Hello,

We make blinds and awnings. Customers in terraced houses keep asking for shade over the low glazed lean-tos that light their basement rooms, which overheat all summer. Please design a roller awning with side guides, whose cloth runs down over the sloping glass and then drops in front of the upright pane. We expect to sell 4,000 a year, as a mid-priced product.

The glazing stands on paving against the house wall. It is 1,200 mm wide and reaches 600 mm out; it is 450 mm high at the front and 800 mm at the wall. Nothing may touch it, the cloth included. The shade should come to within 150 mm of the paving. There is 1,600 mm between the downpipes, the awning may stand out 900 mm at most, and the window sills start 1,150 mm above the paving. The brick is bare from 850 mm up to the sill. Brick and paving both take 8 mm anchors.

Many owners are elderly, so there must be no winding by hand, and once started the cloth should be fully up within 30 seconds. There is 230 V at the wall. The awning stays outdoors all year, rolled up in rain and strong wind. Lowered, it must meet wind class 1 of EN 13561 (40 N/m², 48 N/m² with the safety factor), and a gust must not lift its lower edge.

Old houses aren't true. Some walls lean by up to 10 degrees, and the two sides can end up 10 mm too far apart or too close at the paving. The whole awning should weigh no more than 16 kg, and the cloth must be replaceable with the frame left in place.

Nobody on our assembly bench welds, and we can't pay for separate left and right tools where one would serve.

## Design

**What the lean-to asks for**

The glass rises 350 mm in 600 mm, about 30 degrees, so the guides slope at 30 degrees and then drop plumb. A frame 1,400 mm wide carries a 1,330 mm cloth, which covers the glass by 65 mm on each side. About 1.15 m of cloth lies open to the wind: 1.33 × 1.15 × 48 = 73 N. That is small. The harder problems are getting a slider round the corner, making the cloth come down a shallow slope by itself, and living with crooked houses.

**Getting round the corner**

One long guide, bent, would save two joints. But a 45 mm wide section bent to a 110 mm radius stretches its outer edge by 22.5/110 = 20%, about twice what 6063-T6 bears, and the track's lips would close up. So the guides stay straight and a die-cast elbow turns the 60 degrees.

The guide is one extrusion, 45 × 25 mm. A lipped track faces inboard, with a closed cavity behind it. Every casting that meets a guide pushes a 45 mm tongue into that cavity, held by one 4 mm blind rivet. No joint needs welding.

**Keeping the cloth off the glass**

The cloth leaves the underside of the roller and turns down over a 40 mm cross tube at the elbows, at about 34 degrees. From the roller to that tube is 0.8 m. With only the bar's weight to tighten it, about 37 N/m, the cloth would bag 48 × 0.8²/(8 × 37) = 104 mm, out of about 130 mm to the glass. A second cross tube halfway halves the span. It lies 26 mm under the cloth and about 65 mm clear of the glass.

That tube needs a support on each side. A plate riveted under a full-length guide would bear the load too and save two joints, but its rivet heads would show on the guide's edge. I prefer a flush joint with its rivets hidden in the track, so I split the slope into two 340 mm guides, with a cast coupler between them that carries the tube's lug.

The worst load on the elbow tube is the motor's stalled pull plus all the wind. A 167 N pull turned through 47.8 degrees gives 2 × 167 × sin 23.9° = 135 N; with 73 N of wind that is 208 N. On a 1,381 mm tube with a 1.5 mm wall the stress is 208 × 1,381/8/1,683 = 21 MPa, far below the yield of about 170 MPa.

**Bringing the cloth down**

Cables in the guides would pull the bar down positively, but they need pulleys in both elbows and their own tensioning. Weight is simpler. The front bar, a 40 mm aluminium extrusion, holds a steel tube, 35 mm across with a 4 mm wall, of 3.9 kg. The moving bar then weighs 49 N, or 49 × sin 30° = 24.5 N down the slope. A solid 35 mm steel bar would weigh 9.5 kg and take the awning past 16 kg.

Steel and aluminium grow differently: over the ballast's 1,260 mm, 0.55 mm in 40 K. Its two rivets therefore stand 100 mm apart at the middle, and the ends float.

**A drive inside the roller**

A crank means winding by hand. A spring roller must be pulled down, and it pulls hardest when the bar is lowest. A tubular motor does neither and hides in the roller.

Lifting the bar takes 49 N, times 1.34 for friction over the elbow tube (0.35 assumed), times a 40 mm roll radius: 2.6 Nm. A 45 mm motor of 6 Nm and 17 rpm covers that. Stalled, it pulls 6/0.036 = 167 N. A much stronger motor would only pull harder on cloth and frame when something jams.

The roller is an eight-sided tube, 70 mm over its corners, roll-formed from 0.8 mm galvanised strip with a groove for the cloth's cord. The groove reaches in to 24.5 mm from the axis and the motor fills 22.5 mm. In a 60 mm tube the same groove would come to 19.9 mm and foul the motor. A moulded drive wheel turns the tube; the far end runs on a moulded cap and a 13.7 mm pivot.

**Sliders for sides that aren't true**

Fixed rollers on the bar would jam once the sides spread by about 2 mm, the play behind the lips. Each end instead has an acetal wheel on a stainless stem that slides in the bar's end plug. A spring of 5 to 10 N draws it in, and it can come out 12 mm. The wheel's 36 mm flange runs behind lips 31 mm apart, so the bar can't leave the track.

**Holding the edge in a gust**

The motor's brake holds the roller, but nothing in the drive holds the bar down. Two 5 mm detent pins go through the uprights, 0.5 mm above the wheels' flanges. A little back-winding then tightens the cloth.

**Leaning walls**

The bracket is separate from the frame and turns about the roller's axis. Two M6 screws clamp the connector to it through curved slots that allow 25 degrees each way. The bracket lies flat on the wall while the uprights stay plumb.

**Making 4,000 a year**

- Brackets, connectors, couplers, elbows and feet are die-cast in A380 and powder coated. This asks for draft, even walls and cored pockets. The lips of elbow and coupler are undercut, so a T-slot cutter mills behind them.
- Bracket, coupler, elbow and foot each serve both sides from one die. The connectors are handed, because the track lies to one side of the roller's axis; one also holds the motor and the other the pivot.
- Guides and front bar are sawn from extrusions, and the cross tubes from stock tube.
- Plugs, cap, crown, drive wheel and slider wheels are moulded, the outdoor nylons in UV-stabilised grades.
- Cloth and valance are acrylic, sewn to PVC cords that slide into the grooves.
- Motor, rivets, screws, clips and detent pins are bought.

**Order of assembly**

Rivet the side frames. Build the sliders into their plugs. Slide cloth and valance into the bar, then rivet in ballast and plugs. Wind the cloth on the roller and fit motor and cap.

On site, anchor the brackets, clamp the frames to them, screw in the cross tubes and anchor the feet. Feed the wheels in at the top of the tracks, drop the roller into its saddle, and fit the motor's screw, the pivot and the track stops. Last come wiring, limits and locking pins.

**Check against the brief**

- Space: met at a plumb wall. 1,417 mm wide of 1,600, 814 mm out from the wall (819 mm with the locking pins in) of 900, 1,036 mm high (1,051 mm with the bracket tilted 10 degrees) under sills at 1,150.
- Shade: met. The valance ends 53 mm above the paving, the bar 118 mm, of the 150 allowed.
- Clear of the glass: met for the frame, at about 65 mm; the cloth's bagging is to be tested.
- No winding by hand, and raising time: met. The motor runs on the wall's 230 V, and its five turns at 17 rpm take 18 s of the 30.
- Wind class 1: to be tested. The sums leave a wide margin in the tubes. The brake must hold an estimated 5 Nm with the bar pinned, close to the motor's 6 Nm; what the brake itself holds must be had from the motor's maker.
- Lower edge in a gust: met for the bar, which can rise about 0.5 mm with the pins in. Missed for the valance, which hangs free below it and can flap. It must go; the bar's underside, 118 mm up, still gives the shade asked for.
- Outdoors all year: missed as drawn, for want of a hood over the roller; with it, to be tested.
- Leaning walls: met for the fixing, 25 degrees each way. The slots don't change the cloth's slope, which the elbows fix. But a lean of 10 degrees shifts the wall's foot by 971 × tan 10° = 171 mm against the roller, so such a wall misses one limit or the other. Leaning out, it puts the front 814 + 171 = 985 mm from its foot, against 900 mm; leaning back, it leaves 814 − 171 − 600 = 43 mm to the pane, and the elbow tube reaches 106 mm in. The fitter must measure first. There the sloping guides and the cloth must be cut to measure, in lengths still to be worked out and checked against the sill, because longer guides raise the roller.
- Sides 10 mm too wide: the travel is there, 12 mm at each end. Drag is estimated at 17 N against 24.5 N of drive, to be tested.
- Sides 10 mm too close: missed. Beyond 5 mm at the bar its plugs touch the guides, so the fitter must measure here. The bar must be shorter and the stems' journals longer. The elbow tube, 477 mm up, holds the sides apart, so if the uprights lean straight, 10 mm at the paving is 10 × (477 − 145)/477 = 7 mm at the lowered bar. Of the wheels' 5.1 mm to the track's floor, 1.6 mm then remains on each side, to be tested.
- Mass: met as drawn, about 14.1 kg. A hood of 1.4 × 0.25 m of 1 mm aluminium sheet adds 0.95 kg, which makes 15 kg. With its fixings, the pins' new controls and longer guides for a leaning wall, the total must still be checked against 16 kg.
- Anchors: met, four in the wall and four in the paving, with 10 mm slots and 9 mm holes for the 8 mm size. The brackets cover the wall from 906 to 1,036 mm, within the bare brick.
- Changing the cloth: met with the frame in place, but two rivets must be drilled out of one bar plug.
- Tools and welding: met. The roller's seam is welded where the tube is rolled, not at the assembly bench.
- Cost: not costed. Parts, tools and assembly must be priced at 4,000 a year before release.

Weak spots, all still open: the pins are drawn by hand, low down, before raising, which is awkward for an elderly owner. If they are forgotten, the motor's obstacle detection has to stop it. Stooping there risks a fall, so both pins must be worked from standing height. The roller has no hood, and the IP44 motor wants eaves above it. The brief promises none, and a wet 230 V motor can give a shock, so the roller must get a hood, which comes off to let the roller out. The cross tubes don't turn, so the cloth rubs over the one at the elbows; a wear test must show whether that one needs a turning sleeve.

I have yet to draw these five changes into the model that follows, and all five hold up its release.

design.py (build123d, millimetres) builds the pieces and their assembly, and ends with product, the parts list, where each made piece names the folder of its shop programs. Its other words: bodies: what moves as one, the first standing still; joins: how the copies of a body hold; joints: a tree, each at 0 in the pose drawn; after: joints that move first; holds_by: the pair that keeps a setting, or hand, or load; followers: pushed along until they touch; springs: their two ends; cables: drawn only; order: each copy with the way it comes from, and how far; show: about six seconds of the product at work; stands: false if it is held, hung or bolted down; mounted: what a wall, door or bench holds; set: formed after fitting; comes_out: pulls right out; slings: cloth or cord fast to two bodies; bends: pressed aside as the other moves; carries: the load of its use; yearly: how many are made in a year; spec: the ratings, loads, sizes and flows of such a product; turn: leaves its place by turning. Part 1 of 2:

FILE: design.py
"""Roller awning with lateral guides and a tubular motor."""
from functools import cache
from math import asin, atan2, cos, degrees, hypot, radians, sin, tan

from build123d import *


# Pieces of a side frame lie in their XY plane; z runs inboard from the guide's outer face.

# Frame
WIDTH = 1400
SLOPE = 30
TURN = 90 - SLOPE
UPRIGHT_L = 440
SLOPE_GUIDE_L = 340
ELBOW_R = 110  # middle of the track
COUPLER_L = 54
BAR_HEIGHT = 145

# Play on the diameter or across flats
SLIP, RUNNING = 0.2, 0.3

# Guide profile
GUIDE_W, GUIDE_D = 45, 25
GUIDE_SKIN, GUIDE_SIDE = 1.5, 3
CAVITY_TOP = 13
TRACK_FLOOR = CAVITY_TOP + GUIDE_SKIN
LIP_Z = 22.5
TRACK_GAP = 31
BAND_W, BAND_DEPTH = 8, 1.5  # shallow groove along the front face

# Die castings
DRAFT, CORE_DRAFT, POCKET_DRAFT = 1, 2, 4
PARTING = 8
WALL = 3
TONGUE_L, TONGUE_W, TONGUE_Z = 45, 38.4, 2.2
TONGUE_WEB, BAY_W, BAY_PITCH = 2.5, 8, 11.6  # three bays between four ribs
RIVET_AT = 22  # from a guide's end, inside the track
HEAD_ROOM = 37.5  # milled behind the lips of elbow and coupler
LUG_W, LUG_Z, LUG_TOP, PRONG_L = 50, 2, 8.5, 12
FORK_PLAY = 0.8
ELBOW_DROP, COUPLER_DROP = 56, 64  # cross tubes under the middle of the track
FOOT_L, FOOT_T = 135, 10
FOOT_ANCHORS, FOOT_HOLE, FOOT_BOSS, FOOT_SLOT = (55, 110), 9, 16, 6.5

# Roller axis, bracket and connector
AXIS_BEYOND, AXIS_ABOVE = 40, 45  # from the top end of the track
DISC_D = 70
CHEEK_OUT, CHEEK_IN, CHEEK_T = -7.5, 1.5, 4
CHEEK_ROOT = 106
WALL_OFF = 88  # roller axis to wall
BASE_H, BASE_T, SPINE_END = 130, 7, 10
EAR_H, EAR_END = 30, 50
ANCHOR_PITCH, ANCHOR_Z, ANCHOR_SLOT = 100, 26, (26, 10)
CLAMP_R, BOSS_D, CLAMP_Z = 22, 12, 8
CLAMP_SWING, CLAMP_SLOT = 25, 6.6
CLAMP_DRILL, CLAMP_TAP = 12.5, 11  # depths at full diameter; the drill's point stays inside the cheek
SPIGOT_D, SPIGOT_HOLE = 21.6, 22
COLLAR_T = 4
STOP_W, STOP_DRILL, STOP_TAP = 10, 8.6, 7.5  # square bar across the top of a track
SADDLE_W, SADDLE_TOP, SADDLE_FLOOR = 20, 18.5, 10.5  # seat of the motor's peg
PEG_SCREW_L, PEG_GRIP = 12, 6  # the motor's screw stretches over more than its diameter, and so keeps its preload
PEG_SCREW_Z = SADDLE_FLOOR - PEG_GRIP
PIVOT_D, PIVOT_END = 14, 40
PIVOT_CLIP_Z = CAVITY_TOP + 0.6
PIVOT_HEAD_D, PIVOT_HEAD_T = 26, 2

# Roller: an eight-sided tube with round corners and a groove for the cloth's cord
ROLLER_D, ROLLER_T, ROLLER_CORNER = 70, 0.8, 14
ROLLER_END = 31
ROLLER_L = WIDTH - 2 * ROLLER_END
ROLLER_POSE = 22.5  # the groove's angle above the horizontal, toward the wall
CORNER_R = ROLLER_D / 2 - ROLLER_CORNER
FLAT_R = CORNER_R * cos(radians(22.5)) + ROLLER_CORNER
GROOVE_D, GROOVE_MOUTH = 5.6, 2
GROOVE_R = FLAT_R - 5.3
CAP_L, CAP_FLANGE_D, CAP_FLANGE_T = 28, 72, 2.5
PLASTIC_WALL, PLASTIC_DRAFT, PLUG_PLAY = 2.5, 0.7, 0.2

# Tubular motor, 45 mm series
MOTOR_D, MOTOR_END = 45, 490
MOTOR_HEAD_D, MOTOR_HEAD_Z, MOTOR_HEAD_T = 60, 19.5, 8.5
MOTOR_PEG, MOTOR_SQUARE = 10, 13
PEG_THREAD, PEG_TAP, PEG_HOLE = 5, 10, 5.5
DRIVE_Z = MOTOR_END + 3
DRIVE_CLIP_Z = DRIVE_Z + CAP_L + RUNNING
GATE_RELIEF = 0.8  # the drive wheel's gated flat stands back, so that the vestige clears the tube

# Cross tubes and front bar
TUBE_D, TUBE_T = 40, 1.5
TUBE_END = LUG_TOP + 1
TUBE_L = WIDTH - 2 * TUBE_END
PLUG_D = TUBE_D - 2 * TUBE_T - 2 * PLUG_PLAY
PLUG_WALL, PLUG_FLATS, PLUG_END = 2.2, 24, 34
FLANGE_T, FLANGE_PITCH, FLANGE_END_R, FLANGE_HOLE = 4, 40, 8, 14
TUBE_RIVET = 21
BAR_END = 31
BAR_L = WIDTH - 2 * BAR_END
BAR_GROOVE_R = (TUBE_D + GROOVE_D) / 2
BAR_RIVETS = (10, 23)  # from the bar's ends, on its back
BALLAST_D, BALLAST_T, BALLAST_END = 35, 4, 70  # 3.9 kg of steel tube in the bar
BALLAST_PITCH = 100  # its two rivets stand at the middle, so that the aluminium grows freely over the steel
BALLAST_RIVET = (WIDTH - BALLAST_PITCH) / 2
BALLAST_L = WIDTH - 2 * BALLAST_END
BALLAST_OFF = (TUBE_D - BALLAST_D) / 2 - TUBE_T  # its rivets draw it against the bar's back

# Sliders
WHEEL_Z, WHEEL_FLANGE_D, WHEEL_FLANGE_T, WHEEL_D, WHEEL_W = 19.6, 36, 2, 30, 7.5
STEM_Z, STEM_HEAD_D, STEM_HEAD_T, JOURNAL_D, STEM_D = WHEEL_Z, 14, WHEEL_FLANGE_T, 10, 8
BAR_PLUG_Z, BAR_PLUG_END, SLEEVE_D = 27.5, 61, 13
SPRING_D, SPRING_WIRE, SPRING_COILS, SPRING_FREE, SPRING_L = 10.4, 0.8, 10, 37, 24  # 5 to 10 N over 12 mm, against the bar's 25 N down the slope
STEM_WASHER_T = 1.6
STEM_CLIP_Z = BAR_PLUG_END + SPRING_L + STEM_WASHER_T
STEM_END = 92

# Detent pins that lock the lowered bar, through both walls of the uprights from behind
LOCK_D, LOCK_TIP, LOCK_SHOULDER, LOCK_EYE_Z, LOCK_RING_R = 5, 6, 8, 7.3, 10
LOCK_BALL_R, LOCK_BALL_OUT = 1, 0.45
LOCK_BALL_AT = (LOCK_D / 2 + LOCK_BALL_OUT - LOCK_BALL_R, 0, -GUIDE_W - LOCK_BALL_R)
LOCK_HOLE, LOCK_Z = LOCK_D + SLIP, 19.8
LOCK_HEIGHT = BAR_HEIGHT + (WHEEL_FLANGE_D + LOCK_D) / 2 + 0.5  # just over the wheels' flanges

# Cloth
CLOTH_T, CLOTH_GAP = 0.5, 0.1
CORD_L = BAR_L - 1  # play between the flanges that shut the grooves
CLOTH_W = ROLLER_L - 8  # room to track between the roller's flanges
CORD_D, CORD_WALL, CORD_LIFT = 5, 1, 0.25
SEAM_START, FLAG_L = 5, 15  # from the middle of a cord's bead
WRAPPED_CORNERS = 10  # a good turn stays on the roller
VALANCE_DROP = 92  # under the middle of the bar
SCALLOPS, NOTCH_W, NOTCH_H = 19, 9, 9

# Fasteners
RIVET_D, RIVET_HOLE, RIVET_GRIP = 4, 4.2, GUIDE_SKIN + TONGUE_WEB
WIDE_WASHER_T, SCREW_HOLE = 1.6, 4.5
CLIP = CLIP_GROOVE, CLIP_D, CLIP_T = 12, 23, 1.3  # DIN 6799
STEM_CLIP = STEM_GROOVE, STEM_CLIP_D, STEM_CLIP_T = 7, 14, 0.9  # DIN 6799


def polar(origin, length, angle):
    return origin[0] + length * cos(radians(angle)), origin[1] + length * sin(radians(angle))


# Places in the side view, as (x, z), with the wall toward +x
TRACK_X = GUIDE_W / 2
ELBOW_AT = (TRACK_X + ELBOW_R, FOOT_T + UPRIGHT_L)
ELBOW_FACING = 180 - TURN / 2
SLOPE_START = polar(ELBOW_AT, ELBOW_R, 90 + SLOPE)
SLOPE_L = 2 * SLOPE_GUIDE_L + COUPLER_L
COUPLER_AT = polar(SLOPE_START, SLOPE_L / 2, SLOPE)
SLOPE_END = polar(SLOPE_START, SLOPE_L, SLOPE)
ROLLER_AT = polar(polar(SLOPE_END, AXIS_BEYOND, SLOPE), AXIS_ABOVE, 90 + SLOPE)
ELBOW_TUBE_AT = polar(ELBOW_AT, ELBOW_R - ELBOW_DROP, ELBOW_FACING)
MIDDLE_TUBE_AT = polar(COUPLER_AT, -COUPLER_DROP, 90 + SLOPE)
BAR_AT = (TRACK_X, BAR_HEIGHT)
ON_BASE = (Align.CENTER, Align.CENTER, Align.MIN)


def drafted(outline, start, end, angle=DRAFT, edge=0):
    """A sketch at its true size at z = start, drawn to z = end with its sides leaning in and its far edge rounded."""
    with BuildPart() as body:
        extrude(outline.sketch.moved(Pos(0, 0, start)), amount=end - start, dir=(0, 0, 1))
        draft(body.faces().filter_by(Axis.Z, reverse=True), Plane.XY.offset(start), angle if end > start else -angle)
        if edge:
            fillet(body.edges().group_by(Axis.Z)[-1 if end > start else 0], edge)
    return body.part


def parted(outline, low, high, angle=DRAFT):
    """The same, both ways from the die's parting."""
    return [drafted(outline, PARTING, low, angle), drafted(outline, PARTING, high, angle)]


def straights(path, shift=0):
    """A strip passes round circles (x, y, r), to the left where r > 0. Gives each straight's start, end and heading."""
    legs = []
    for (x0, y0, r0), (x1, y1, r1) in zip(path, path[1:]):
        heading = degrees(atan2(y1 - y0, x1 - x0) - asin((r1 - r0) / hypot(x1 - x0, y1 - y0)))
        legs.append((polar((x0, y0), r0 + shift, heading - 90), polar((x1, y1), r1 + shift, heading - 90), heading))
    return legs


def turns(path):
    """The angle through which the strip turns at each circle."""
    legs = straights(path)
    return [(b[2] - a[2]) % 360 - 360 * (r < 0) for a, b, (_, _, r) in zip(legs, legs[1:], path[1:])]


def strip(path, thickness):
    """The section of a sheet or cloth of one thickness along a path."""
    with BuildSketch() as section:
        with BuildLine():
            for shift in (-thickness / 2, thickness / 2):
                lines = [Line(start, end) for start, end, _ in straights(path, shift)]
                for before, after in zip(lines, lines[1:]):
                    TangentArc(before @ 1, after @ 0, tangent=before % 1)
            left, right = straights(path, -thickness / 2), straights(path, thickness / 2)
            Line(left[0][0], right[0][0])
            Line(left[-1][1], right[-1][1])
        make_face()
    return section.sketch


def drawn_out(section, length):
    with BuildPart() as body:
        extrude(section, amount=length, dir=(0, 0, 1))
    return body.part


def placed(path, at, facing):
    """A path moved to a place, with its y axis toward facing."""
    return [(*polar(polar(at, y, facing), x, facing - 90), r) for x, y, r in path]


# ---------- Guides ----------

def guide_profile():
    """A closed cavity for the tongues behind a lipped track for the slider."""
    inside, on_y = GUIDE_W - 2 * GUIDE_SIDE, (Align.CENTER, Align.MIN)
    with BuildSketch() as profile:
        RectangleRounded(GUIDE_W, GUIDE_D, 1, align=on_y)
        for width, low, high in ((inside, GUIDE_SKIN, CAVITY_TOP), (inside, TRACK_FLOOR, LIP_Z), (TRACK_GAP, LIP_Z, GUIDE_D)):
            with Locations((0, low)):
                Rectangle(width, high - low, align=on_y, mode=Mode.SUBTRACT)
        with Locations((-GUIDE_W / 2, GUIDE_D / 2), (GUIDE_W / 2, GUIDE_D / 2)):
            Rectangle(2 * BAND_DEPTH, BAND_W, mode=Mode.SUBTRACT)
        fillet([v for v in profile.vertices() if v.Y > LIP_Z - 0.1 and abs(v.X) < inside / 2 + 0.1], 0.5)
    return profile.sketch


def guide(length):
    with BuildPart() as rail:
        with BuildSketch(Plane.XZ):
            add(guide_profile())
        extrude(amount=-length)
        with Locations((0, RIVET_AT, CAVITY_TOP), (0, length - RIVET_AT, CAVITY_TOP)):
            Cylinder(RIVET_HOLE / 2, GUIDE_SKIN, align=ON_BASE, mode=Mode.SUBTRACT)
    return rail.part


def make_upright_guide():
    with BuildPart() as rail:
        add(guide(UPRIGHT_L))
        with Locations(Plane.YZ), Locations((LOCK_HEIGHT - FOOT_T, LOCK_Z)):
            Cylinder(LOCK_HOLE / 2, 2 * GUIDE_W, mode=Mode.SUBTRACT)
    return rail.part


def make_sloping_guide():
    return guide(SLOPE_GUIDE_L)


@cache
def tongue():
    """Enters a guide's cavity along y; ribbed behind, with the rivet's blind end in the middle bay"""
    with BuildPart() as body:
        with BuildSketch(mode=Mode.PRIVATE) as outline:
            with Locations((0, (TONGUE_L - 2) / 2)):
                Rectangle(TONGUE_W, TONGUE_L + 2)
            chamfer(outline.vertices().group_by(Axis.Y)[-1], 2)
        add(parted(outline, TONGUE_Z, CAVITY_TOP))
        with BuildSketch(mode=Mode.PRIVATE) as bay:
            with Locations((0, 0.5)):
                RectangleRounded(BAY_W, TONGUE_L - WALL, 3, align=(Align.CENTER, Align.MIN))
        pocket = drafted(bay, TONGUE_Z, CAVITY_TOP - TONGUE_WEB, POCKET_DRAFT, 1)
        with GridLocations(BAY_PITCH, 0, 3, 1):
            add(pocket, mode=Mode.SUBTRACT)
    return body.part


def lug(drop):
    """The fork that takes a cross tube's plug, about the tube's axis."""
    reach = drop - GUIDE_W / 2 + 1.5
    with BuildSketch() as outline:
        with Locations((0, (reach - PRONG_L) / 2)):
            Rectangle(LUG_W, reach + PRONG_L)
        fillet(outline.vertices().group_by(Axis.Y)[0], 9)
        with BuildSketch(mode=Mode.SUBTRACT):
            Circle((PLUG_D + FORK_PLAY) / 2)
            Rectangle(PLUG_D + 1, PLUG_D, align=(Align.CENTER, Align.MAX))
            Rectangle(PLUG_FLATS + FORK_PLAY, 2 * PLUG_D, mode=Mode.INTERSECT)
    return parted(outline, LUG_Z, LUG_TOP, CORE_DRAFT)


def track_casting(band, ends, tube, drop):
    """A piece of track as cast: a closed outer face, two walls, a tongue at each end and a lug."""
    with BuildPart() as body:
        add(parted(band(GUIDE_W, 0), 0, GUIDE_D))
        with Locations(*ends):
            add(tongue())
        with Locations(tube):
            add(lug(drop))
        fillet(body.edges().filter_by_position(Axis.Z, LUG_TOP - 0.1, LUG_TOP + 0.1).sort_by_distance((tube * Pos(0, drop - GUIDE_W / 2)).position)[0], 1.5)
        add(drafted(band(TRACK_GAP, -2), GUIDE_D, TRACK_FLOOR, CORE_DRAFT), mode=Mode.SUBTRACT)
        with BuildSketch(mode=Mode.PRIVATE) as pocket:
            add(band(TRACK_GAP - 1, WALL + 1).sketch)
            fillet(pocket.vertices(), 3)
        add(drafted(pocket, TRACK_FLOOR, WALL, CORE_DRAFT, 1.5), mode=Mode.SUBTRACT)
    return body.part


def track_piece(casting, band, front, ends, tube):
    """The casting machined: room for the slider behind the lips, the front groove, rivet holes and two M4 threads."""
    with BuildPart() as body:
        add(casting)
        with BuildSketch(Plane.XY.offset(TRACK_FLOOR)):
            add(band(HEAD_ROOM, -2).sketch)
        extrude(amount=LIP_Z - TRACK_FLOOR, mode=Mode.SUBTRACT)
        with BuildSketch(Plane.XY.offset((GUIDE_D - BAND_W) / 2)):
            add(front.sketch)
        extrude(amount=BAND_W, mode=Mode.SUBTRACT)
        with Locations(*ends), Locations((0, RIVET_AT)):
            Hole(RIVET_HOLE / 2)
        with Locations(tube), GridLocations(FLANGE_PITCH, 0, 2, 1):
            Hole(2)
    return body.part


def elbow_band(width, short, radius=ELBOW_R):
    """An arc of the track's plan, with its ends short of the guides."""
    half = TURN / 2 - degrees(short / ELBOW_R)
    with BuildSketch() as band:
        with BuildLine():
            outer = CenterArc((0, 0), radius + width / 2, 90 - half, 2 * half)
            inner = CenterArc((0, 0), radius - width / 2, 90 - half, 2 * half)
            Line(outer @ 0, inner @ 0)
            Line(outer @ 1, inner @ 1)
        make_face()
    return band


def coupler_band(width, short, offset=0):
    with BuildSketch() as band:
        with Locations((0, offset)):
            Rectangle(COUPLER_L - 2 * short, width)
    return band


ELBOW_ENDS = [Rot(0, 0, side * TURN / 2) * Pos(0, ELBOW_R) * Rot(0, 0, side * 90) for side in (1, -1)]
COUPLER_ENDS = [Rot(0, 0, side * 90) * Pos(0, COUPLER_L / 2) for side in (1, -1)]
ELBOW_LUG, COUPLER_LUG = Pos(0, ELBOW_R - ELBOW_DROP), Pos(0, -COUPLER_DROP)


def elbow_casting():
    return track_casting(elbow_band, ELBOW_ENDS, ELBOW_LUG, ELBOW_DROP)


def make_elbow():
    return track_piece(elbow_casting(), elbow_band, elbow_band(2 * BAND_DEPTH, -2, ELBOW_R + GUIDE_W / 2), ELBOW_ENDS, ELBOW_LUG)


def coupler_casting():
    return track_casting(coupler_band, COUPLER_ENDS, COUPLER_LUG, COUPLER_DROP)


def make_coupler():
    return track_piece(coupler_casting(), coupler_band, coupler_band(2 * BAND_DEPTH, -2, GUIDE_W / 2), COUPLER_ENDS, COUPLER_LUG)


def foot_casting():
    """Stands on z = 0, with x inboard from the guide's outer face."""
    with BuildPart() as foot:
        with BuildSketch(mode=Mode.PRIVATE) as sole:
            with Locations((FOOT_L / 2, 0)):
                RectangleRounded(FOOT_L + 1, GUIDE_W + 1, 1.5)
        add(drafted(sole, 0, FOOT_T, CORE_DRAFT))
        with BuildSketch(mode=Mode.PRIVATE) as blade:  # corrugated against a push from the side
            with Locations(((TONGUE_Z + CAVITY_TOP) / 2, 0)):
                Rectangle(CAVITY_TOP - TONGUE_Z, TONGUE_W)
            with Locations((TONGUE_Z, 0), (CAVITY_TOP, -BAY_PITCH), (CAVITY_TOP, BAY_PITCH)):
                RectangleRounded(2 * (CAVITY_TOP - TONGUE_WEB - TONGUE_Z - 0.3), BAY_W - 1, 1.5, mode=Mode.SUBTRACT)
        add(drafted(blade, FOOT_T, FOOT_T + TONGUE_L, 0.8))
        stops = [WALL, *[x + way * FOOT_BOSS / 2 for x in FOOT_ANCHORS for way in (-1, 1)], FOOT_L - WALL]
        runs = [(stops[0], stops[-1], y) for y in (-BAY_PITCH, BAY_PITCH)] + [(start, end, 0) for start, end in zip(stops[::2], stops[1::2])]
        for start, end, y in runs:  # leaves ribs under those of the blade
            with BuildSketch(mode=Mode.PRIVATE) as slot:
                with Locations(((start + end) / 2, y)):
                    RectangleRounded(end - start, FOOT_SLOT, 2.5)
            add(drafted(slot, 0, FOOT_T - WALL, POCKET_DRAFT, 1), mode=Mode.SUBTRACT)
        with Locations(*[(x, 0) for x in FOOT_ANCHORS]):  # cored through for 8 mm floor anchors
            Cone(FOOT_HOLE / 2, FOOT_HOLE / 2 + 0.5, FOOT_T, align=ON_BASE, mode=Mode.SUBTRACT)
    return foot.part


def make_foot():
    with BuildPart() as foot:
        add(foot_casting())
        with Locations(Plane.YZ), Locations((0, FOOT_T + RIVET_AT)):
            Hole(RIVET_HOLE / 2)
    return foot.part

# ---------- Brackets ----------

def bracket_casting():
    """About the roller's axis, with y toward the wall."""
    with BuildPart() as bracket:
        with BuildSketch(mode=Mode.PRIVATE) as cheek:
            flare = straights([(CHEEK_ROOT / 2, WALL_OFF - 1, 0), (0, 0, -DISC_D / 2), (-CHEEK_ROOT / 2, WALL_OFF - 1, 0)])
            Polygon(*flare[0][:2], *flare[1][:2], align=None)
            Circle(DISC_D / 2)
        add(drafted(cheek, CHEEK_IN, CHEEK_OUT, CORE_DRAFT))
        with BuildSketch(mode=Mode.PRIVATE) as pocket:
            offset(cheek.sketch, -WALL)
            split(bisect_by=Plane.XZ.offset(BASE_T - WALL_OFF))
        add(drafted(pocket, CHEEK_IN, CHEEK_OUT + CHEEK_T, 4.5), mode=Mode.SUBTRACT)
        with Locations((0, 0, CHEEK_OUT + CHEEK_T)), PolarLocations(CLAMP_R, 4):
            Cone(BOSS_D / 2 + 0.4, BOSS_D / 2, CLAMP_Z - CHEEK_OUT - CHEEK_T, align=ON_BASE)
        fillet(bracket.edges().filter_by_position(Axis.Z, CHEEK_OUT + CHEEK_T - 0.1, CHEEK_OUT + CHEEK_T + 0.1), 1)
        with Locations((0, 0, CHEEK_OUT)):
            Cone(SPIGOT_HOLE / 2, SPIGOT_HOLE / 2 + 0.3, CHEEK_T, align=ON_BASE, mode=Mode.SUBTRACT)
        with Locations((0, 0, CLAMP_Z - 10)), PolarLocations(CLAMP_R, 4):
            Cone(1.7, 2.2, 10, align=ON_BASE, mode=Mode.SUBTRACT)

        # Wall plate: a spine and two slotted ears, whose edges lean in from the parting
        lean = tan(radians(DRAFT)) * (EAR_END - CHEEK_IN)
        with BuildPart():
            with BuildSketch(Plane.XZ.offset(-WALL_OFF)):
                with BuildLine():
                    Polyline((0, CHEEK_OUT), (BASE_H / 2 - 0.3, CHEEK_OUT), (BASE_H / 2, CHEEK_IN), (BASE_H / 2 - lean, EAR_END),
                             (BASE_H / 2 - EAR_H + lean, EAR_END), (BASE_H / 2 - EAR_H, SPINE_END + 6), (BASE_H / 2 - EAR_H - 6, SPINE_END), (0, SPINE_END))
                    mirror(about=Plane.YZ)
                make_face()
            extrude(amount=BASE_T, dir=(0, -1, 0))
            with BuildSketch(Plane.YZ):
                Polygon((WALL_OFF, CHEEK_OUT), (WALL_OFF, EAR_END), (WALL_OFF - BASE_T + lean, EAR_END), (WALL_OFF - BASE_T, CHEEK_IN), (WALL_OFF - BASE_T + 0.3, CHEEK_OUT), align=None)
            extrude(amount=BASE_H / 2, both=True, mode=Mode.INTERSECT)
        add(anchor_slots(), mode=Mode.SUBTRACT)
    return bracket.part


def anchor_slots():
    """For 8 mm wall anchors."""
    with BuildPart() as slots:
        with BuildSketch(Plane.XZ.offset(BASE_T - WALL_OFF)):
            with Locations((-ANCHOR_PITCH / 2, ANCHOR_Z), (ANCHOR_PITCH / 2, ANCHOR_Z)):
                SlotOverall(*ANCHOR_SLOT, rotation=90)
        extrude(amount=-BASE_T, taper=-3.5)
    return slots.part


def make_bracket():
    with BuildPart() as bracket:
        add(bracket_casting())
        with Locations((0, 0, CLAMP_Z)), PolarLocations(CLAMP_R, 4):  # M6, blind
            Hole(3, CLAMP_TAP)
            Hole(2.5, CLAMP_DRILL)
    return bracket.part


CONNECTOR_END = Pos(-AXIS_ABOVE, AXIS_BEYOND)
STOP_Y = AXIS_BEYOND - STOP_W / 2


def connector_casting():
    """The left-hand one, about the roller's axis, with y down the slope."""
    with BuildPart() as connector:
        with BuildSketch(mode=Mode.PRIVATE) as outline:
            far, near = -AXIS_ABOVE - TONGUE_W / 2, -AXIS_ABOVE + TONGUE_W / 2
            back = straights([(far, AXIS_BEYOND - 14, 0), (0, 0, DISC_D / 2)])[0]
            Polygon(*back[:2], (0, 0), (near, 0), (near, AXIS_BEYOND - 2), (far, AXIS_BEYOND - 2), align=None)
            Circle(DISC_D / 2)
        add(parted(outline, TONGUE_Z, CAVITY_TOP, CORE_DRAFT))
        with BuildSketch(mode=Mode.PRIVATE) as pocket:
            offset(outline.sketch, -WALL)
            split(bisect_by=Plane.XZ.offset(COLLAR_T - AXIS_BEYOND))
            with Locations((-AXIS_ABOVE, STOP_Y)):  # boss for the stop's screw
                Circle(4, mode=Mode.SUBTRACT)
        add(drafted(pocket, TONGUE_Z, CLAMP_Z, 4), mode=Mode.SUBTRACT)
        with Locations((0, 0, CHEEK_OUT + 0.5)):  # centres it in the cheek
            Cone(SPIGOT_D / 2, SPIGOT_D / 2 + 0.4, CLAMP_Z - CHEEK_OUT - 0.5, align=ON_BASE)
        fillet(connector.edges().filter_by_position(Axis.Z, CLAMP_Z - 0.1, CLAMP_Z + 0.1).filter_by(lambda e: pocket.sketch.is_inside((e.center().X, e.center().Y))), 1)
        with BuildSketch(mode=Mode.PRIVATE) as collar:  # the guide butts on it; the track stays open above
            with Locations(CONNECTOR_END * Pos(0, -COLLAR_T / 2)):
                Rectangle(GUIDE_W, COLLAR_T)
        add(parted(collar, 0, CAVITY_TOP))
        with Locations(CONNECTOR_END):
            add(tongue())
        for angle in (90 - SLOPE, 270 - SLOPE):
            with BuildSketch(mode=Mode.PRIVATE) as slot:
                SlotArc(Edge.make_circle(CLAMP_R, start_angle=angle - CLAMP_SWING, end_angle=angle + CLAMP_SWING), CLAMP_SLOT)
            add(drafted(slot, CLAMP_Z, CAVITY_TOP, -4), mode=Mode.SUBTRACT)
        with Locations((-AXIS_ABOVE, STOP_Y, CAVITY_TOP - STOP_TAP)):
            Cone(1.25, 1.6, STOP_TAP, align=ON_BASE, mode=Mode.SUBTRACT)
    return connector.part


def left_connector_casting():
    """The 10 mm square peg of a tubular motor's head drops into its saddle from above, and is screwed fast from outside"""
    seat, upward = MOTOR_PEG + RUNNING, Rot(0, 0, -SLOPE)
    with BuildPart() as connector:
        add(connector_casting())
        with BuildSketch(mode=Mode.PRIVATE) as saddle:
            with Locations(upward):
                RectangleRounded(SADDLE_W, SADDLE_W, 3)
        add(drafted(saddle, CAVITY_TOP, SADDLE_TOP, CORE_DRAFT))
        with BuildSketch(mode=Mode.PRIVATE) as slot:
            with Locations(upward * Pos(-seat / 2, 0)):
                RectangleRounded(DISC_D, seat, 0.5, align=(Align.MIN, Align.CENTER))
        add(drafted(slot, SADDLE_FLOOR, SADDLE_TOP, -DRAFT), mode=Mode.SUBTRACT)
        with Locations((0, 0, CHEEK_OUT)):  # room for the screw's head
            Cone(7.5, 6.5, PEG_SCREW_Z - CHEEK_OUT, align=ON_BASE, mode=Mode.SUBTRACT)
        with Locations((0, 0, PEG_SCREW_Z)):
            Cone(2.2, 2.5, SADDLE_FLOOR - PEG_SCREW_Z, align=ON_BASE, mode=Mode.SUBTRACT)
    return connector.part


def right_connector_casting():
    with BuildPart() as connector:
        add(connector_casting().mirror(Plane.YZ))
        with Locations((0, 0, CHEEK_OUT)):
            Cone(PIVOT_D / 2 - 1, PIVOT_D / 2 - 0.25, CAVITY_TOP - CHEEK_OUT, align=ON_BASE, mode=Mode.SUBTRACT)
    return connector.part


def drilled_connector(casting, track_x, bore_d):
    with BuildPart() as connector:
        add(casting)
        Hole(bore_d / 2)
        with Locations((track_x, AXIS_BEYOND + RIVET_AT)):
            Hole(RIVET_HOLE / 2)
        with Locations((track_x, STOP_Y, CAVITY_TOP)):  # M4, blind
            Hole(2, STOP_TAP)
            Hole(1.65, STOP_DRILL)
    return connector.part


def make_left_connector():
    return drilled_connector(left_connector_casting(), -AXIS_ABOVE, PEG_HOLE)


def make_right_connector():
    return drilled_connector(right_connector_casting(), AXIS_ABOVE, PIVOT_D)


def make_track_stop():
    """Shuts the top of a track. With both off, the bar runs out of the guides."""
    with BuildPart() as stop:
        Box(GUIDE_W, STOP_W, STOP_W, align=ON_BASE)
        Hole(SCREW_HOLE / 2)
    return stop.part


def make_pivot_pin():
    with BuildPart() as pin:
        with Locations((0, 0, CHEEK_OUT - PIVOT_HEAD_T)):
            Cylinder(PIVOT_HEAD_D / 2, PIVOT_HEAD_T, align=ON_BASE)
            Cylinder((PIVOT_D - RUNNING) / 2, PIVOT_END - CHEEK_OUT + PIVOT_HEAD_T, align=ON_BASE)
        chamfer(pin.edges().filter_by(GeomType.CIRCLE).sort_by(Axis.Z)[-1], 1)
        chamfer(pin.edges().filter_by(GeomType.CIRCLE).sort_by(Axis.Z)[0], 0.3)
        add(clip_groove(PIVOT_CLIP_Z), mode=Mode.SUBTRACT)
    return pin.part


# ---------- Roller ----------

def roller_corner(k, radius):
    """The k-th corner clockwise from the groove, which lies on y."""
    return (*polar((0, 0), CORNER_R, 67.5 - 45 * k), -radius)


def roller_path():
    """From the butt-welded seam round to the groove and back."""
    lip_x, lip_y, half = GROOVE_MOUTH / 2 + 2 * ROLLER_T, FLAT_R - 2 * ROLLER_T, ROLLER_T / 2
    groove = [(-lip_x, lip_y, -3 * half), (0, GROOVE_R, GROOVE_D / 2 + half), (lip_x, lip_y, -3 * half)]
    corners = [roller_corner(k, ROLLER_CORNER - half) for k in range(-4, 4)]
    return [(-0.05, half - FLAT_R, 0), *corners[:4], *groove, *corners[4:], (0.05, half - FLAT_R, 0)]


def make_roller_tube():
    return drawn_out(strip(roller_path(), ROLLER_T), ROLLER_L)


def roller_plug(hub_d, floor, square=False, relief=0):
    """Fills the tube's section and is keyed by its corners and groove; a rim, ribs and a hub on a floor"""
    corner, notch = ROLLER_CORNER - ROLLER_T - PLUG_PLAY, GROOVE_D + 2 * (ROLLER_T + PLUG_PLAY)
    flat = FLAT_R - ROLLER_T - PLUG_PLAY
    with BuildPart() as plug:
        with BuildSketch(mode=Mode.PRIVATE) as outline:
            RegularPolygon(flat, 8, major_radius=False, rotation=22.5)
            fillet(outline.vertices(), corner)
            if relief:
                split(bisect_by=Plane.XZ.offset(flat - relief), keep=Keep.BOTTOM)
            with Locations((0, GROOVE_R + 5)):
                SlotCenterToCenter(10, notch, rotation=90, mode=Mode.SUBTRACT)
        add(drafted(outline, 0, CAP_L, PLASTIC_DRAFT))
        with BuildSketch(mode=Mode.PRIVATE) as pockets:
            RegularPolygon(flat - PLASTIC_WALL, 8, major_radius=False, rotation=22.5)
            fillet(pockets.vertices(), corner - PLASTIC_WALL)
            if relief:
                split(bisect_by=Plane.XZ.offset(flat - relief - PLASTIC_WALL), keep=Keep.BOTTOM)
            with Locations((0, GROOVE_R + 5)):
                SlotCenterToCenter(10, notch + 2 * PLASTIC_WALL, rotation=90, mode=Mode.SUBTRACT)
            if square:
                RectangleRounded(hub_d, hub_d, 4, mode=Mode.SUBTRACT)
            else:
                Circle(hub_d / 2, mode=Mode.SUBTRACT)
            with PolarLocations(0, 4, angular_range=180):
                Rectangle(ROLLER_D, 1.8, mode=Mode.SUBTRACT)
        with BuildSketch(Plane.XY.offset(CAP_L)):
            add(pockets.sketch)
        extrude(amount=floor - CAP_L, taper=PLASTIC_DRAFT, mode=Mode.SUBTRACT)
    return plug.part


def roller_cap(hub_d):
    """A plug behind a flange that meets the tube's end and shuts the groove."""
    with BuildPart() as cap:
        add(roller_plug(hub_d, 0))
        with Locations((0, 0, -CAP_FLANGE_T)):
            Cylinder(CAP_FLANGE_D / 2, CAP_FLANGE_T, align=ON_BASE)
    return cap.part


def bore(d, start, end):
    """A moulded bore, narrowest at its start."""
    with BuildSketch() as section:
        Circle(d / 2)
    return drafted(section, start, end, -PLASTIC_DRAFT)


def make_idle_cap():
    nose = PIVOT_CLIP_Z + CLIP_T + 0.6 - ROLLER_END
    with BuildPart() as cap:
        add(roller_cap(PIVOT_D + 2 * WALL))
        with BuildSketch(mode=Mode.PRIVATE) as skirt:  # like the motor's head, it passes over the clamp screws as the roller drops in
            Circle(CAP_FLANGE_D / 2)
            Circle(CAP_FLANGE_D / 2 - PLASTIC_WALL, mode=Mode.SUBTRACT)
        add(drafted(skirt, -CAP_FLANGE_T, MOTOR_HEAD_Z - ROLLER_END))
        with BuildSketch(mode=Mode.PRIVATE) as hub:
            Circle(PIVOT_D / 2 + WALL)
        add(drafted(hub, -CAP_FLANGE_T, nose))
        add([bore(PIVOT_D, 0, nose), bore(PIVOT_D, 0, CAP_L)], mode=Mode.SUBTRACT)
    return cap.part


def make_motor_crown():
    with BuildPart() as crown:  # runs on the neck of a 45 mm tubular motor
        add(roller_cap(MOTOR_D + 2 * PLASTIC_WALL))
        add(bore(MOTOR_D + RUNNING, -CAP_FLANGE_T, CAP_L), mode=Mode.SUBTRACT)
    return crown.part


def make_drive_wheel():
    with BuildPart() as wheel:  # on the motor's 13 mm square drive
        add(roller_plug(MOTOR_SQUARE + 8, PLASTIC_WALL, square=True, relief=GATE_RELIEF))
        with BuildSketch(mode=Mode.PRIVATE) as square:
            Rectangle(MOTOR_SQUARE + SLIP, MOTOR_SQUARE + SLIP)
        add(drafted(square, 0, CAP_L, -PLASTIC_DRAFT), mode=Mode.SUBTRACT)
    return wheel.part


def make_motor():
    with BuildPart() as motor:
        with Locations((0, 0, MOTOR_HEAD_Z)):
            Cylinder(MOTOR_HEAD_D / 2, MOTOR_HEAD_T, align=ON_BASE)
            Cylinder(MOTOR_D / 2, MOTOR_END - MOTOR_HEAD_Z, align=ON_BASE)
        with Locations((0, 0, SADDLE_FLOOR)):
            Box(MOTOR_PEG, MOTOR_PEG, MOTOR_HEAD_Z - SADDLE_FLOOR, align=ON_BASE)
            Cylinder(PEG_THREAD / 2, PEG_TAP, align=ON_BASE, mode=Mode.SUBTRACT)
        for d, depth in ((20.1, 10), (26.1, -10)):  # the output shaft's bearing
            with Locations((0, 0, MOTOR_END - 10 + depth / 2)):
                Cylinder(d / 2, abs(depth), mode=Mode.SUBTRACT)
    return motor.part


def make_motor_shaft():
    with BuildPart() as shaft:
        with Locations((0, 0, MOTOR_END - 20)):
            Cylinder(13, 9.9, align=ON_BASE)
            Cylinder(10, DRIVE_Z - MOTOR_END + 20, align=ON_BASE)
        with Locations((0, 0, DRIVE_Z)):
            Box(MOTOR_SQUARE, MOTOR_SQUARE, DRIVE_CLIP_Z - DRIVE_Z, align=ON_BASE)
        with Locations((0, 0, DRIVE_CLIP_Z)):
            Cylinder(MOTOR_SQUARE / 2, 4, align=ON_BASE)
        add(clip_groove(DRIVE_CLIP_Z), mode=Mode.SUBTRACT)
    return shaft.part


# ---------- Cross tubes ----------

def make_cross_tube():
    with BuildPart() as tube:
        with BuildSketch():
            Circle(TUBE_D / 2)
            Circle(TUBE_D / 2 - TUBE_T, mode=Mode.SUBTRACT)
        extrude(amount=TUBE_L)
        with Locations(Plane.XZ), Locations((0, TUBE_RIVET - TUBE_END), (0, TUBE_L - TUBE_RIVET + TUBE_END)):
            Hole(RIVET_HOLE / 2)
    return tube.part


def tube_plug_moulding():
    with BuildPart() as plug:
        with BuildSketch(mode=Mode.PRIVATE) as flange:
            Circle(TUBE_D / 2)
            with GridLocations(FLANGE_PITCH, 0, 2, 1):
                Circle(FLANGE_END_R)
            ring = [(FLANGE_PITCH / 2, 0, FLANGE_END_R), (0, 0, TUBE_D / 2), (-FLANGE_PITCH / 2, 0, FLANGE_END_R), (0, 0, TUBE_D / 2)]
            Polygon(*[p for leg in straights(ring + ring[:1]) for p in leg[:2]], align=None)
        add(drafted(flange, LUG_Z, LUG_Z - FLANGE_T))
        with BuildSketch(mode=Mode.PRIVATE) as body:  # its flats pass into the lug's fork
            Circle(PLUG_D / 2)
            Rectangle(PLUG_FLATS, PLUG_D + 1, mode=Mode.INTERSECT)
        add(drafted(body, LUG_Z, PLUG_END, PLASTIC_DRAFT))
        with BuildSketch(mode=Mode.PRIVATE) as hollow:
            offset(body.sketch, -PLUG_WALL + 0.1)
            fillet(hollow.vertices().filter_by(lambda v: abs(v.X) > 1), 2)
        add(drafted(hollow, PLUG_END, LUG_Z, PLASTIC_DRAFT), mode=Mode.SUBTRACT)
        for x, d in ((0, FLANGE_HOLE), (-FLANGE_PITCH / 2, SCREW_HOLE), (FLANGE_PITCH / 2, SCREW_HOLE)):
            with Locations((x, 0, LUG_Z - FLANGE_T)):
                Cone(d / 2 + 0.1, d / 2, FLANGE_T, align=ON_BASE, mode=Mode.SUBTRACT)
    return plug.part


def make_tube_plug():
    with BuildPart() as plug:
        add(tube_plug_moulding())
        with Locations(Plane.XZ), Locations((0, TUBE_RIVET)):
            Hole(RIVET_HOLE / 2)
    return plug.part


# ---------- Front bar and sliders ----------

BAR_HOLES = [z for at in (*BAR_RIVETS, BALLAST_RIVET - BAR_END) for z in (at, BAR_L - at)]
BALLAST_HOLES = [z - BALLAST_END for z in (BALLAST_RIVET, WIDTH - BALLAST_RIVET)]


def bar_outline():
    with BuildSketch() as outline:
        Circle(TUBE_D / 2)
        with GridLocations(0, 2 * BAR_GROOVE_R, 1, 2):
            Circle(GROOVE_D / 2 + TUBE_T)
        fillet(outline.vertices().filter_by(lambda v: abs(v.Y) > 15 and abs(v.Y) < TUBE_D / 2), 4)
    return outline


def bar_profile():
    with BuildSketch() as profile:
        add(bar_outline().sketch)
        Circle(TUBE_D / 2 - TUBE_T, mode=Mode.SUBTRACT)
        with PolarLocations(BAR_GROOVE_R, 2, 90):
            Circle(GROOVE_D / 2, mode=Mode.SUBTRACT)
            Rectangle(GROOVE_D, GROOVE_MOUTH, align=(Align.MIN, Align.CENTER), mode=Mode.SUBTRACT)
        fillet(profile.vertices().filter_by(lambda v: abs(abs(v.X) - GROOVE_MOUTH / 2) < 0.01), 0.4)
    return profile.sketch


def make_front_bar():
    with BuildPart() as bar:
        extrude(bar_profile(), amount=BAR_L)
        with Locations(Plane.YZ.offset(TUBE_D / 2)), Locations(*[(0, z) for z in BAR_HOLES]):
            Hole(RIVET_HOLE / 2, 2 * TUBE_T)
    return bar.part


def make_ballast():
    with BuildPart() as tube:
        add(ring(BALLAST_D - 2 * BALLAST_T, BALLAST_D, BALLAST_L))
        with Locations(Plane.YZ.offset(BALLAST_D / 2)), Locations(*[(0, z) for z in BALLAST_HOLES]):
            Hole(RIVET_HOLE / 2, 2 * BALLAST_T)
    return tube.part


def bar_plug_moulding():
    with BuildPart() as plug:
        add(drafted(bar_outline(), BAR_END, BAR_PLUG_Z))  # shuts both grooves
        with BuildSketch(mode=Mode.PRIVATE) as skirt:
            Circle(PLUG_D / 2)
            Circle(PLUG_D / 2 - PLUG_WALL - 0.1, mode=Mode.SUBTRACT)
        add(drafted(skirt, BAR_END, BAR_PLUG_END, PLASTIC_DRAFT))
        with BuildSketch(mode=Mode.PRIVATE) as sleeve:  # guides the stem and seats the spring
            Circle(SLEEVE_D / 2 + 0.3)
        add(drafted(sleeve, BAR_END, BAR_PLUG_END, PLASTIC_DRAFT))
        add(bore(STEM_D + RUNNING, BAR_PLUG_Z, BAR_PLUG_END), mode=Mode.SUBTRACT)
    return plug.part


def make_bar_plug():
    with BuildPart() as plug:
        add(bar_plug_moulding())
        with Locations(Plane.YZ.offset(PLUG_D / 2)), Locations(*[(0, BAR_END + at) for at in BAR_RIVETS]):
            Hole(RIVET_HOLE / 2, 2 * PLUG_WALL)
    return plug.part


def make_slider_wheel():
    """Its tread rolls between the lips, its flange runs behind them"""
    seat, top = WHEEL_Z + WHEEL_FLANGE_T, WHEEL_Z + WHEEL_W
    hole, recess, tread = JOURNAL_D / 2, STEM_HEAD_D / 2 + 0.5, WHEEL_D / 2
    with BuildPart() as wheel:
        with BuildSketch(Plane.XZ):
            Polygon((hole, seat), (recess, seat), (recess + 0.1, WHEEL_Z), (WHEEL_FLANGE_D / 2, WHEEL_Z), (WHEEL_FLANGE_D / 2, seat), (tread, seat), (tread - 0.1, top),
                    (tread - PLASTIC_WALL, top), (tread - PLASTIC_WALL - 0.2, seat + 1.5), (hole + 3.7, seat + 1.5), (hole + 3, top), (hole + 0.05, top), align=None)
        revolve(axis=Axis.Z)
    return wheel.part


def make_slider_stem():
    with BuildPart() as stem:
        with Locations((0, 0, STEM_Z)):
            Cylinder(STEM_HEAD_D / 2, STEM_HEAD_T, align=ON_BASE)
            Cylinder((JOURNAL_D - RUNNING) / 2, BAR_PLUG_Z - STEM_Z, align=ON_BASE)
            Cylinder(STEM_D / 2, STEM_END - STEM_Z, align=ON_BASE)
        rims = stem.edges().filter_by(GeomType.CIRCLE).sort_by(Axis.Z)
        chamfer([rims[0], rims[-1]], 0.5)
        add(clip_groove(STEM_CLIP_Z, STEM_CLIP), mode=Mode.SUBTRACT)
    return stem.part


def make_slider_spring():
    return ring(SPRING_D - 2 * SPRING_WIRE, SPRING_D, SPRING_L)


# ---------- Cloth ----------

BEAD_R = BAR_GROOVE_R + CORD_LIFT
ON_FLAG = (CORD_WALL + CLOTH_T) / 2


def cord_profile(flag):
    """A hollow bead that lies in a groove, with a flag that the cloth is sewn to."""
    with BuildSketch() as profile:
        add(strip(flag, CORD_WALL))
        with Locations(flag[0][:2]):
            Circle(CORD_D / 2)
            Circle(CORD_D / 2 - CORD_WALL, mode=Mode.SUBTRACT)
    return profile.sketch


def hem_cord_profile():
    return cord_profile([(0, 0, 0), (0, FLAG_L, 0)])


def make_hem_cord():
    return drawn_out(hem_cord_profile(), CORD_L)


def roller_cord_profile():
    """About the roller's axis; its flag lies round the first corner, on the cloth"""
    lift, bend = CLOTH_T + CORD_WALL / 2, 1.5 * CORD_WALL
    return cord_profile([(0, GROOVE_R + CORD_LIFT, 0), (bend, FLAT_R + lift - bend, -bend), roller_corner(0, ROLLER_CORNER + lift), (*polar((0, 0), FLAT_R + lift, 45), 0)])


def make_roller_cord():
    return drawn_out(roller_cord_profile(), CORD_L)

def cloth_path():
    """From the roller's groove round the roller, over the elbow tube and down to the bar."""
    skin, layer, ease = CLOTH_T / 2, CLOTH_T + CORD_WALL + CLOTH_GAP, 40
    wrap = [roller_corner(k, ROLLER_CORNER + skin + (k + 1) // 8 * layer) for k in range(WRAPPED_CORNERS)]
    seam = [(ease - ON_FLAG, BEAD_R + FLAG_L, ease), (-ON_FLAG, BEAD_R + SEAM_START, 0)]
    return [*placed([(GROOVE_MOUTH, FLAT_R + skin, 0), *wrap], ROLLER_AT, ROLLER_POSE), (*ELBOW_TUBE_AT, TUBE_D / 2 + skin), *placed(seam, BAR_AT, 90)]


def make_cloth():
    return drawn_out(strip(cloth_path(), CLOTH_T), CLOTH_W)


VALANCE_PATH = [(ON_FLAG, -VALANCE_DROP, 0), (ON_FLAG, -BEAD_R - SEAM_START, 0)]  # about the bar's axis
NOTCHES = [k * CLOTH_W / SCALLOPS for k in range(1, SCALLOPS)]


def make_valance():
    with BuildPart() as valance:
        add(drawn_out(strip(VALANCE_PATH, CLOTH_T), CLOTH_W))
        with BuildSketch(Plane.YZ):
            with Locations(*[(-VALANCE_DROP, z) for z in NOTCHES]):
                Polygon((0, -NOTCH_W / 2), (NOTCH_H, 0), (0, NOTCH_W / 2), align=None)
        extrude(amount=2, both=True, mode=Mode.SUBTRACT)
    return valance.part


# ---------- Standard parts ----------

def ring(inside, outside, height):
    with BuildPart() as body:
        Cylinder(outside / 2, height, align=ON_BASE)
        Hole(inside / 2)
    return body.part


def clip_groove(z, size=CLIP):
    groove, outside, thickness = size
    return Pos(0, 0, z) * ring(groove, outside, thickness + 0.05)


def make_clip(size=CLIP):
    groove, outside, thickness = size
    with BuildPart() as clip:
        add(ring(*size))
        Box(outside, 0.85 * groove, 2 * thickness, align=(Align.MIN, Align.CENTER, Align.CENTER), mode=Mode.SUBTRACT)
    return clip.part


def make_lock_pin():
    with BuildPart() as pin:
        with Locations((0, 0, -GUIDE_W - LOCK_TIP)):
            Cylinder(LOCK_D / 2, GUIDE_W + LOCK_TIP + 10, align=ON_BASE)
        chamfer(pin.edges().filter_by(GeomType.CIRCLE), 0.7)
        with GridLocations(LOCK_D + 3, 0, 2, 1):  # flats at the eye
            Box(LOCK_D, LOCK_D, 10, align=ON_BASE, mode=Mode.SUBTRACT)
        Cylinder(LOCK_SHOULDER / 2, 2, align=ON_BASE)
        with Locations(Plane.YZ), Locations((0, LOCK_EYE_Z)):
            Cylinder(1.2, LOCK_D, mode=Mode.SUBTRACT)
        with Locations(LOCK_BALL_AT), Locations(Plane.YZ):  # the ball's pocket
            Cylinder(LOCK_BALL_R + 0.05, 2 * (LOCK_BALL_R + LOCK_BALL_OUT), mode=Mode.SUBTRACT)
    return pin.part


def make_lock_ball():
    with BuildPart() as ball:
        with Locations(LOCK_BALL_AT):
            Sphere(LOCK_BALL_R)
    return ball.part


def make_lock_ring():
    with BuildPart() as pull:
        with Locations((0, -LOCK_RING_R, LOCK_EYE_Z)):
            Torus(LOCK_RING_R, 0.75)
    return pull.part


def make_motor_screw():
    with BuildPart() as screw:
        Cylinder(4.25, 5, align=ON_BASE)
        with BuildSketch(Plane.XY.offset(5)):
            RegularPolygon(2, 6, major_radius=False)
        extrude(amount=-2.5, mode=Mode.SUBTRACT)
        with Locations((0, 0, -PEG_SCREW_L)):
            Cylinder(PEG_THREAD / 2, PEG_SCREW_L, align=ON_BASE)
    return screw.part


def make_clamp_screw():
    with BuildPart() as screw:
        with BuildSketch():
            RegularPolygon(5, 6, major_radius=False)
        extrude(amount=4)
        with Locations((0, 0, -16)):
            Cylinder(3, 16, align=ON_BASE)
    return screw.part


def make_pan_screw(length):
    with BuildPart() as screw:
        Cylinder(4, 3.1, align=ON_BASE)
        fillet(screw.edges().sort_by(Axis.Z)[-1], 1.7)
        with Locations((0, 0, 3.1)), PolarLocations(0, 2, angular_range=180):
            Box(4, 1, 4, mode=Mode.SUBTRACT)
        with Locations((0, 0, -length)):
            Cylinder(2, length, align=ON_BASE)
    return screw.part


def make_blind_rivet(grip=RIVET_GRIP):
    r, back = RIVET_D / 2, -grip
    with BuildPart() as rivet:
        with BuildSketch(Plane.XZ):
            Polygon((0, 0.5), (0, back - 4), (r, back - 4), (2.9, back - 1.6), (r, back), (r, 0), (4.2, 0), (4.2, 0.6), (2.7, 1.4), (1.2, 1.7), (1.2, 0.5), align=None)
        revolve(axis=Axis.Z)
    return rivet.part


# ---------- Assembly ----------

LEFT, RIGHT = SIDES = (1, -1)


def place(side, at, facing, inboard=0):
    """On one side frame, at a place in the side view: y toward facing, z inboard."""
    return Plane(point(at, side, inboard), toward(facing - 90 * side), (0, -side, 0)).location


def point(at, side=0, inboard=0):
    return at[0], side * (WIDTH / 2 - inboard), at[1]


def toward(angle):
    return point(polar((0, 0), 1, angle))


UPRIGHTS = [place(side, (TRACK_X, FOOT_T), 90) for side in SIDES]
SLOPING = [place(side, polar(SLOPE_START, run, SLOPE), SLOPE) for side in SIDES for run in (0, SLOPE_GUIDE_L + COUPLER_L)]
TUBES = [(ELBOW_TUBE_AT, ELBOW_FACING), (MIDDLE_TUBE_AT, 90 + SLOPE)]
PLUGS = [place(side, *tube) for tube in TUBES for side in SIDES]
CLAMPS = [place(side, polar(ROLLER_AT, CLAMP_R, angle), 0, CAVITY_TOP) for side in SIDES for angle in (0, 180)]
SLIDERS = [place(side, BAR_AT, 90 if side == LEFT else 270) for side in SIDES]
STOPS = [place(side, polar(SLOPE_END, STOP_W / 2, SLOPE), SLOPE, CAVITY_TOP) for side in SIDES]
LOCKS = [Plane(point((GUIDE_W, LOCK_HEIGHT), side, LOCK_Z), (0, 1, 0), (1, 0, 0)).location for side in SIDES]
CLOTH_EDGE, CORD_EDGE = (WIDTH - CLOTH_W) / 2, (WIDTH - CORD_L) / 2

if __name__ == "__main__":
    rivet, clip = make_blind_rivet(), make_clip()
    bracket, foot, elbow, coupler = make_bracket(), make_foot(), make_elbow(), make_coupler()
    upright, sloping, cross_tube, tube_plug = make_upright_guide(), make_sloping_guide(), make_cross_tube(), make_tube_plug()
    bar_plug, wheel, stem, spring, cord = make_bar_plug(), make_slider_wheel(), make_slider_stem(), make_slider_spring(), make_hem_cord()
    clamp_screw, flange_screw, stop_screw, stop = make_clamp_screw(), make_pan_screw(10), make_pan_screw(16), make_track_stop()
    wide_washer, stem_washer, stem_clip = ring(6.4, 18, WIDE_WASHER_T), ring(8.4, 16, STEM_WASHER_T), make_clip(STEM_CLIP)
    ballast_rivet, lock_pin, lock_ring, lock_ball = make_blind_rivet(TUBE_T + BALLAST_T), make_lock_pin(), make_lock_ring(), make_lock_ball()
    assembly = Compound(children=[
        *[place(side, ROLLER_AT, 0) * bracket for side in SIDES],  # Bracket
        place(LEFT, ROLLER_AT, 180 + SLOPE) * make_left_connector(),  # Left connector-1
        place(RIGHT, ROLLER_AT, 180 + SLOPE) * make_right_connector(),  # Right connector-1
        *[at * wide_washer for at in CLAMPS],  # Wide washer
        *[at * Pos(0, 0, WIDE_WASHER_T) * clamp_screw for at in CLAMPS],  # Clamp screw
        *[at * stop for at in STOPS],  # Track stop
        *[at * Pos(0, 0, STOP_W) * stop_screw for at in STOPS],  # Stop screw
        *[at * sloping for at in SLOPING],  # Sloping guide
        *[place(side, COUPLER_AT, 90 + SLOPE) * coupler for side in SIDES],  # Coupler
        *[place(side, ELBOW_AT, ELBOW_FACING) * elbow for side in SIDES],  # Elbow
        *[at * upright for at in UPRIGHTS],  # Upright guide
        *[Pos(TRACK_X, side * WIDTH / 2) * Rot(0, 0, -90 * side) * foot for side in SIDES],  # Foot
        *[at * Pos(0, y, TRACK_FLOOR) * rivet for at in SLOPING for y in (RIVET_AT, SLOPE_GUIDE_L - RIVET_AT)],  # Rivet
        *[at * Pos(0, y, TRACK_FLOOR) * rivet for at in UPRIGHTS for y in (RIVET_AT, UPRIGHT_L - RIVET_AT)],  # Rivet
        *[place(LEFT, *tube, TUBE_END) * cross_tube for tube in TUBES],  # Cross tube
        *[at * tube_plug for at in PLUGS],  # Tube plug
        *[at * Pos(0, 0, TUBE_RIVET) * Rot(way * 90, 0, 0) * Pos(0, 0, TUBE_D / 2) * rivet for at in PLUGS for way in (1, -1)],  # Rivet
        *[at * Pos(way * FLANGE_PITCH / 2, 0, LUG_Z - FLANGE_T) * Rot(180, 0, 0) * flange_screw for at in PLUGS for way in (1, -1)],  # Flange screw
        place(RIGHT, ROLLER_AT, 0) * make_pivot_pin(),  # Pivot pin-1
        place(RIGHT, ROLLER_AT, 180, PIVOT_CLIP_Z) * clip,  # Clip-1
        place(LEFT, ROLLER_AT, ROLLER_POSE, ROLLER_END) * make_roller_tube(),  # Roller tube-1
        place(RIGHT, ROLLER_AT, ROLLER_POSE, ROLLER_END) * make_idle_cap(),  # Idle cap-1
        place(LEFT, ROLLER_AT, ROLLER_POSE, ROLLER_END) * make_motor_crown(),  # Motor crown-1
        place(LEFT, ROLLER_AT, ROLLER_POSE, DRIVE_Z) * make_drive_wheel(),  # Drive wheel-1
        place(LEFT, ROLLER_AT, 0) * make_motor(),  # Motor-1
        place(LEFT, ROLLER_AT, 0, PEG_SCREW_Z) * Rot(180, 0, 0) * make_motor_screw(),  # Motor screw-1
        place(LEFT, ROLLER_AT, ROLLER_POSE) * make_motor_shaft(),  # Motor shaft-1
        place(LEFT, ROLLER_AT, 0, DRIVE_CLIP_Z) * clip,  # Clip-2
        place(LEFT, (0, 0), 90, CLOTH_EDGE) * make_cloth(),  # Cloth-1
        place(LEFT, BAR_AT, 90, CLOTH_EDGE) * make_valance(),  # Valance-1
        place(LEFT, ROLLER_AT, ROLLER_POSE, CORD_EDGE) * make_roller_cord(),  # Roller cord-1
        *[place(LEFT, polar(BAR_AT, BEAD_R, angle), angle, CORD_EDGE) * cord for angle in (90, 270)],  # Hem cord
        place(LEFT, BAR_AT, 90, BAR_END) * make_front_bar(),  # Front bar-1
        place(LEFT, BAR_AT, 90, BALLAST_END) * Pos(BALLAST_OFF, 0) * make_ballast(),  # Ballast-1
        *[at * Pos(TUBE_D / 2, 0, BALLAST_RIVET) * Rot(0, 90, 0) * ballast_rivet for at in SLIDERS],  # Ballast rivet
        *[at * bar_plug for at in SLIDERS],  # Bar plug
        *[at * Pos(TUBE_D / 2, 0, BAR_END + z) * Rot(0, 90, 0) * rivet for at in SLIDERS for z in BAR_RIVETS],  # Rivet
        *[at * wheel for at in SLIDERS],  # Slider wheel
        *[at * stem for at in SLIDERS],  # Slider stem
        *[at * Pos(0, 0, BAR_PLUG_END) * spring for at in SLIDERS],  # Slider spring
        *[at * Pos(0, 0, BAR_PLUG_END + SPRING_L) * stem_washer for at in SLIDERS],  # Stem washer
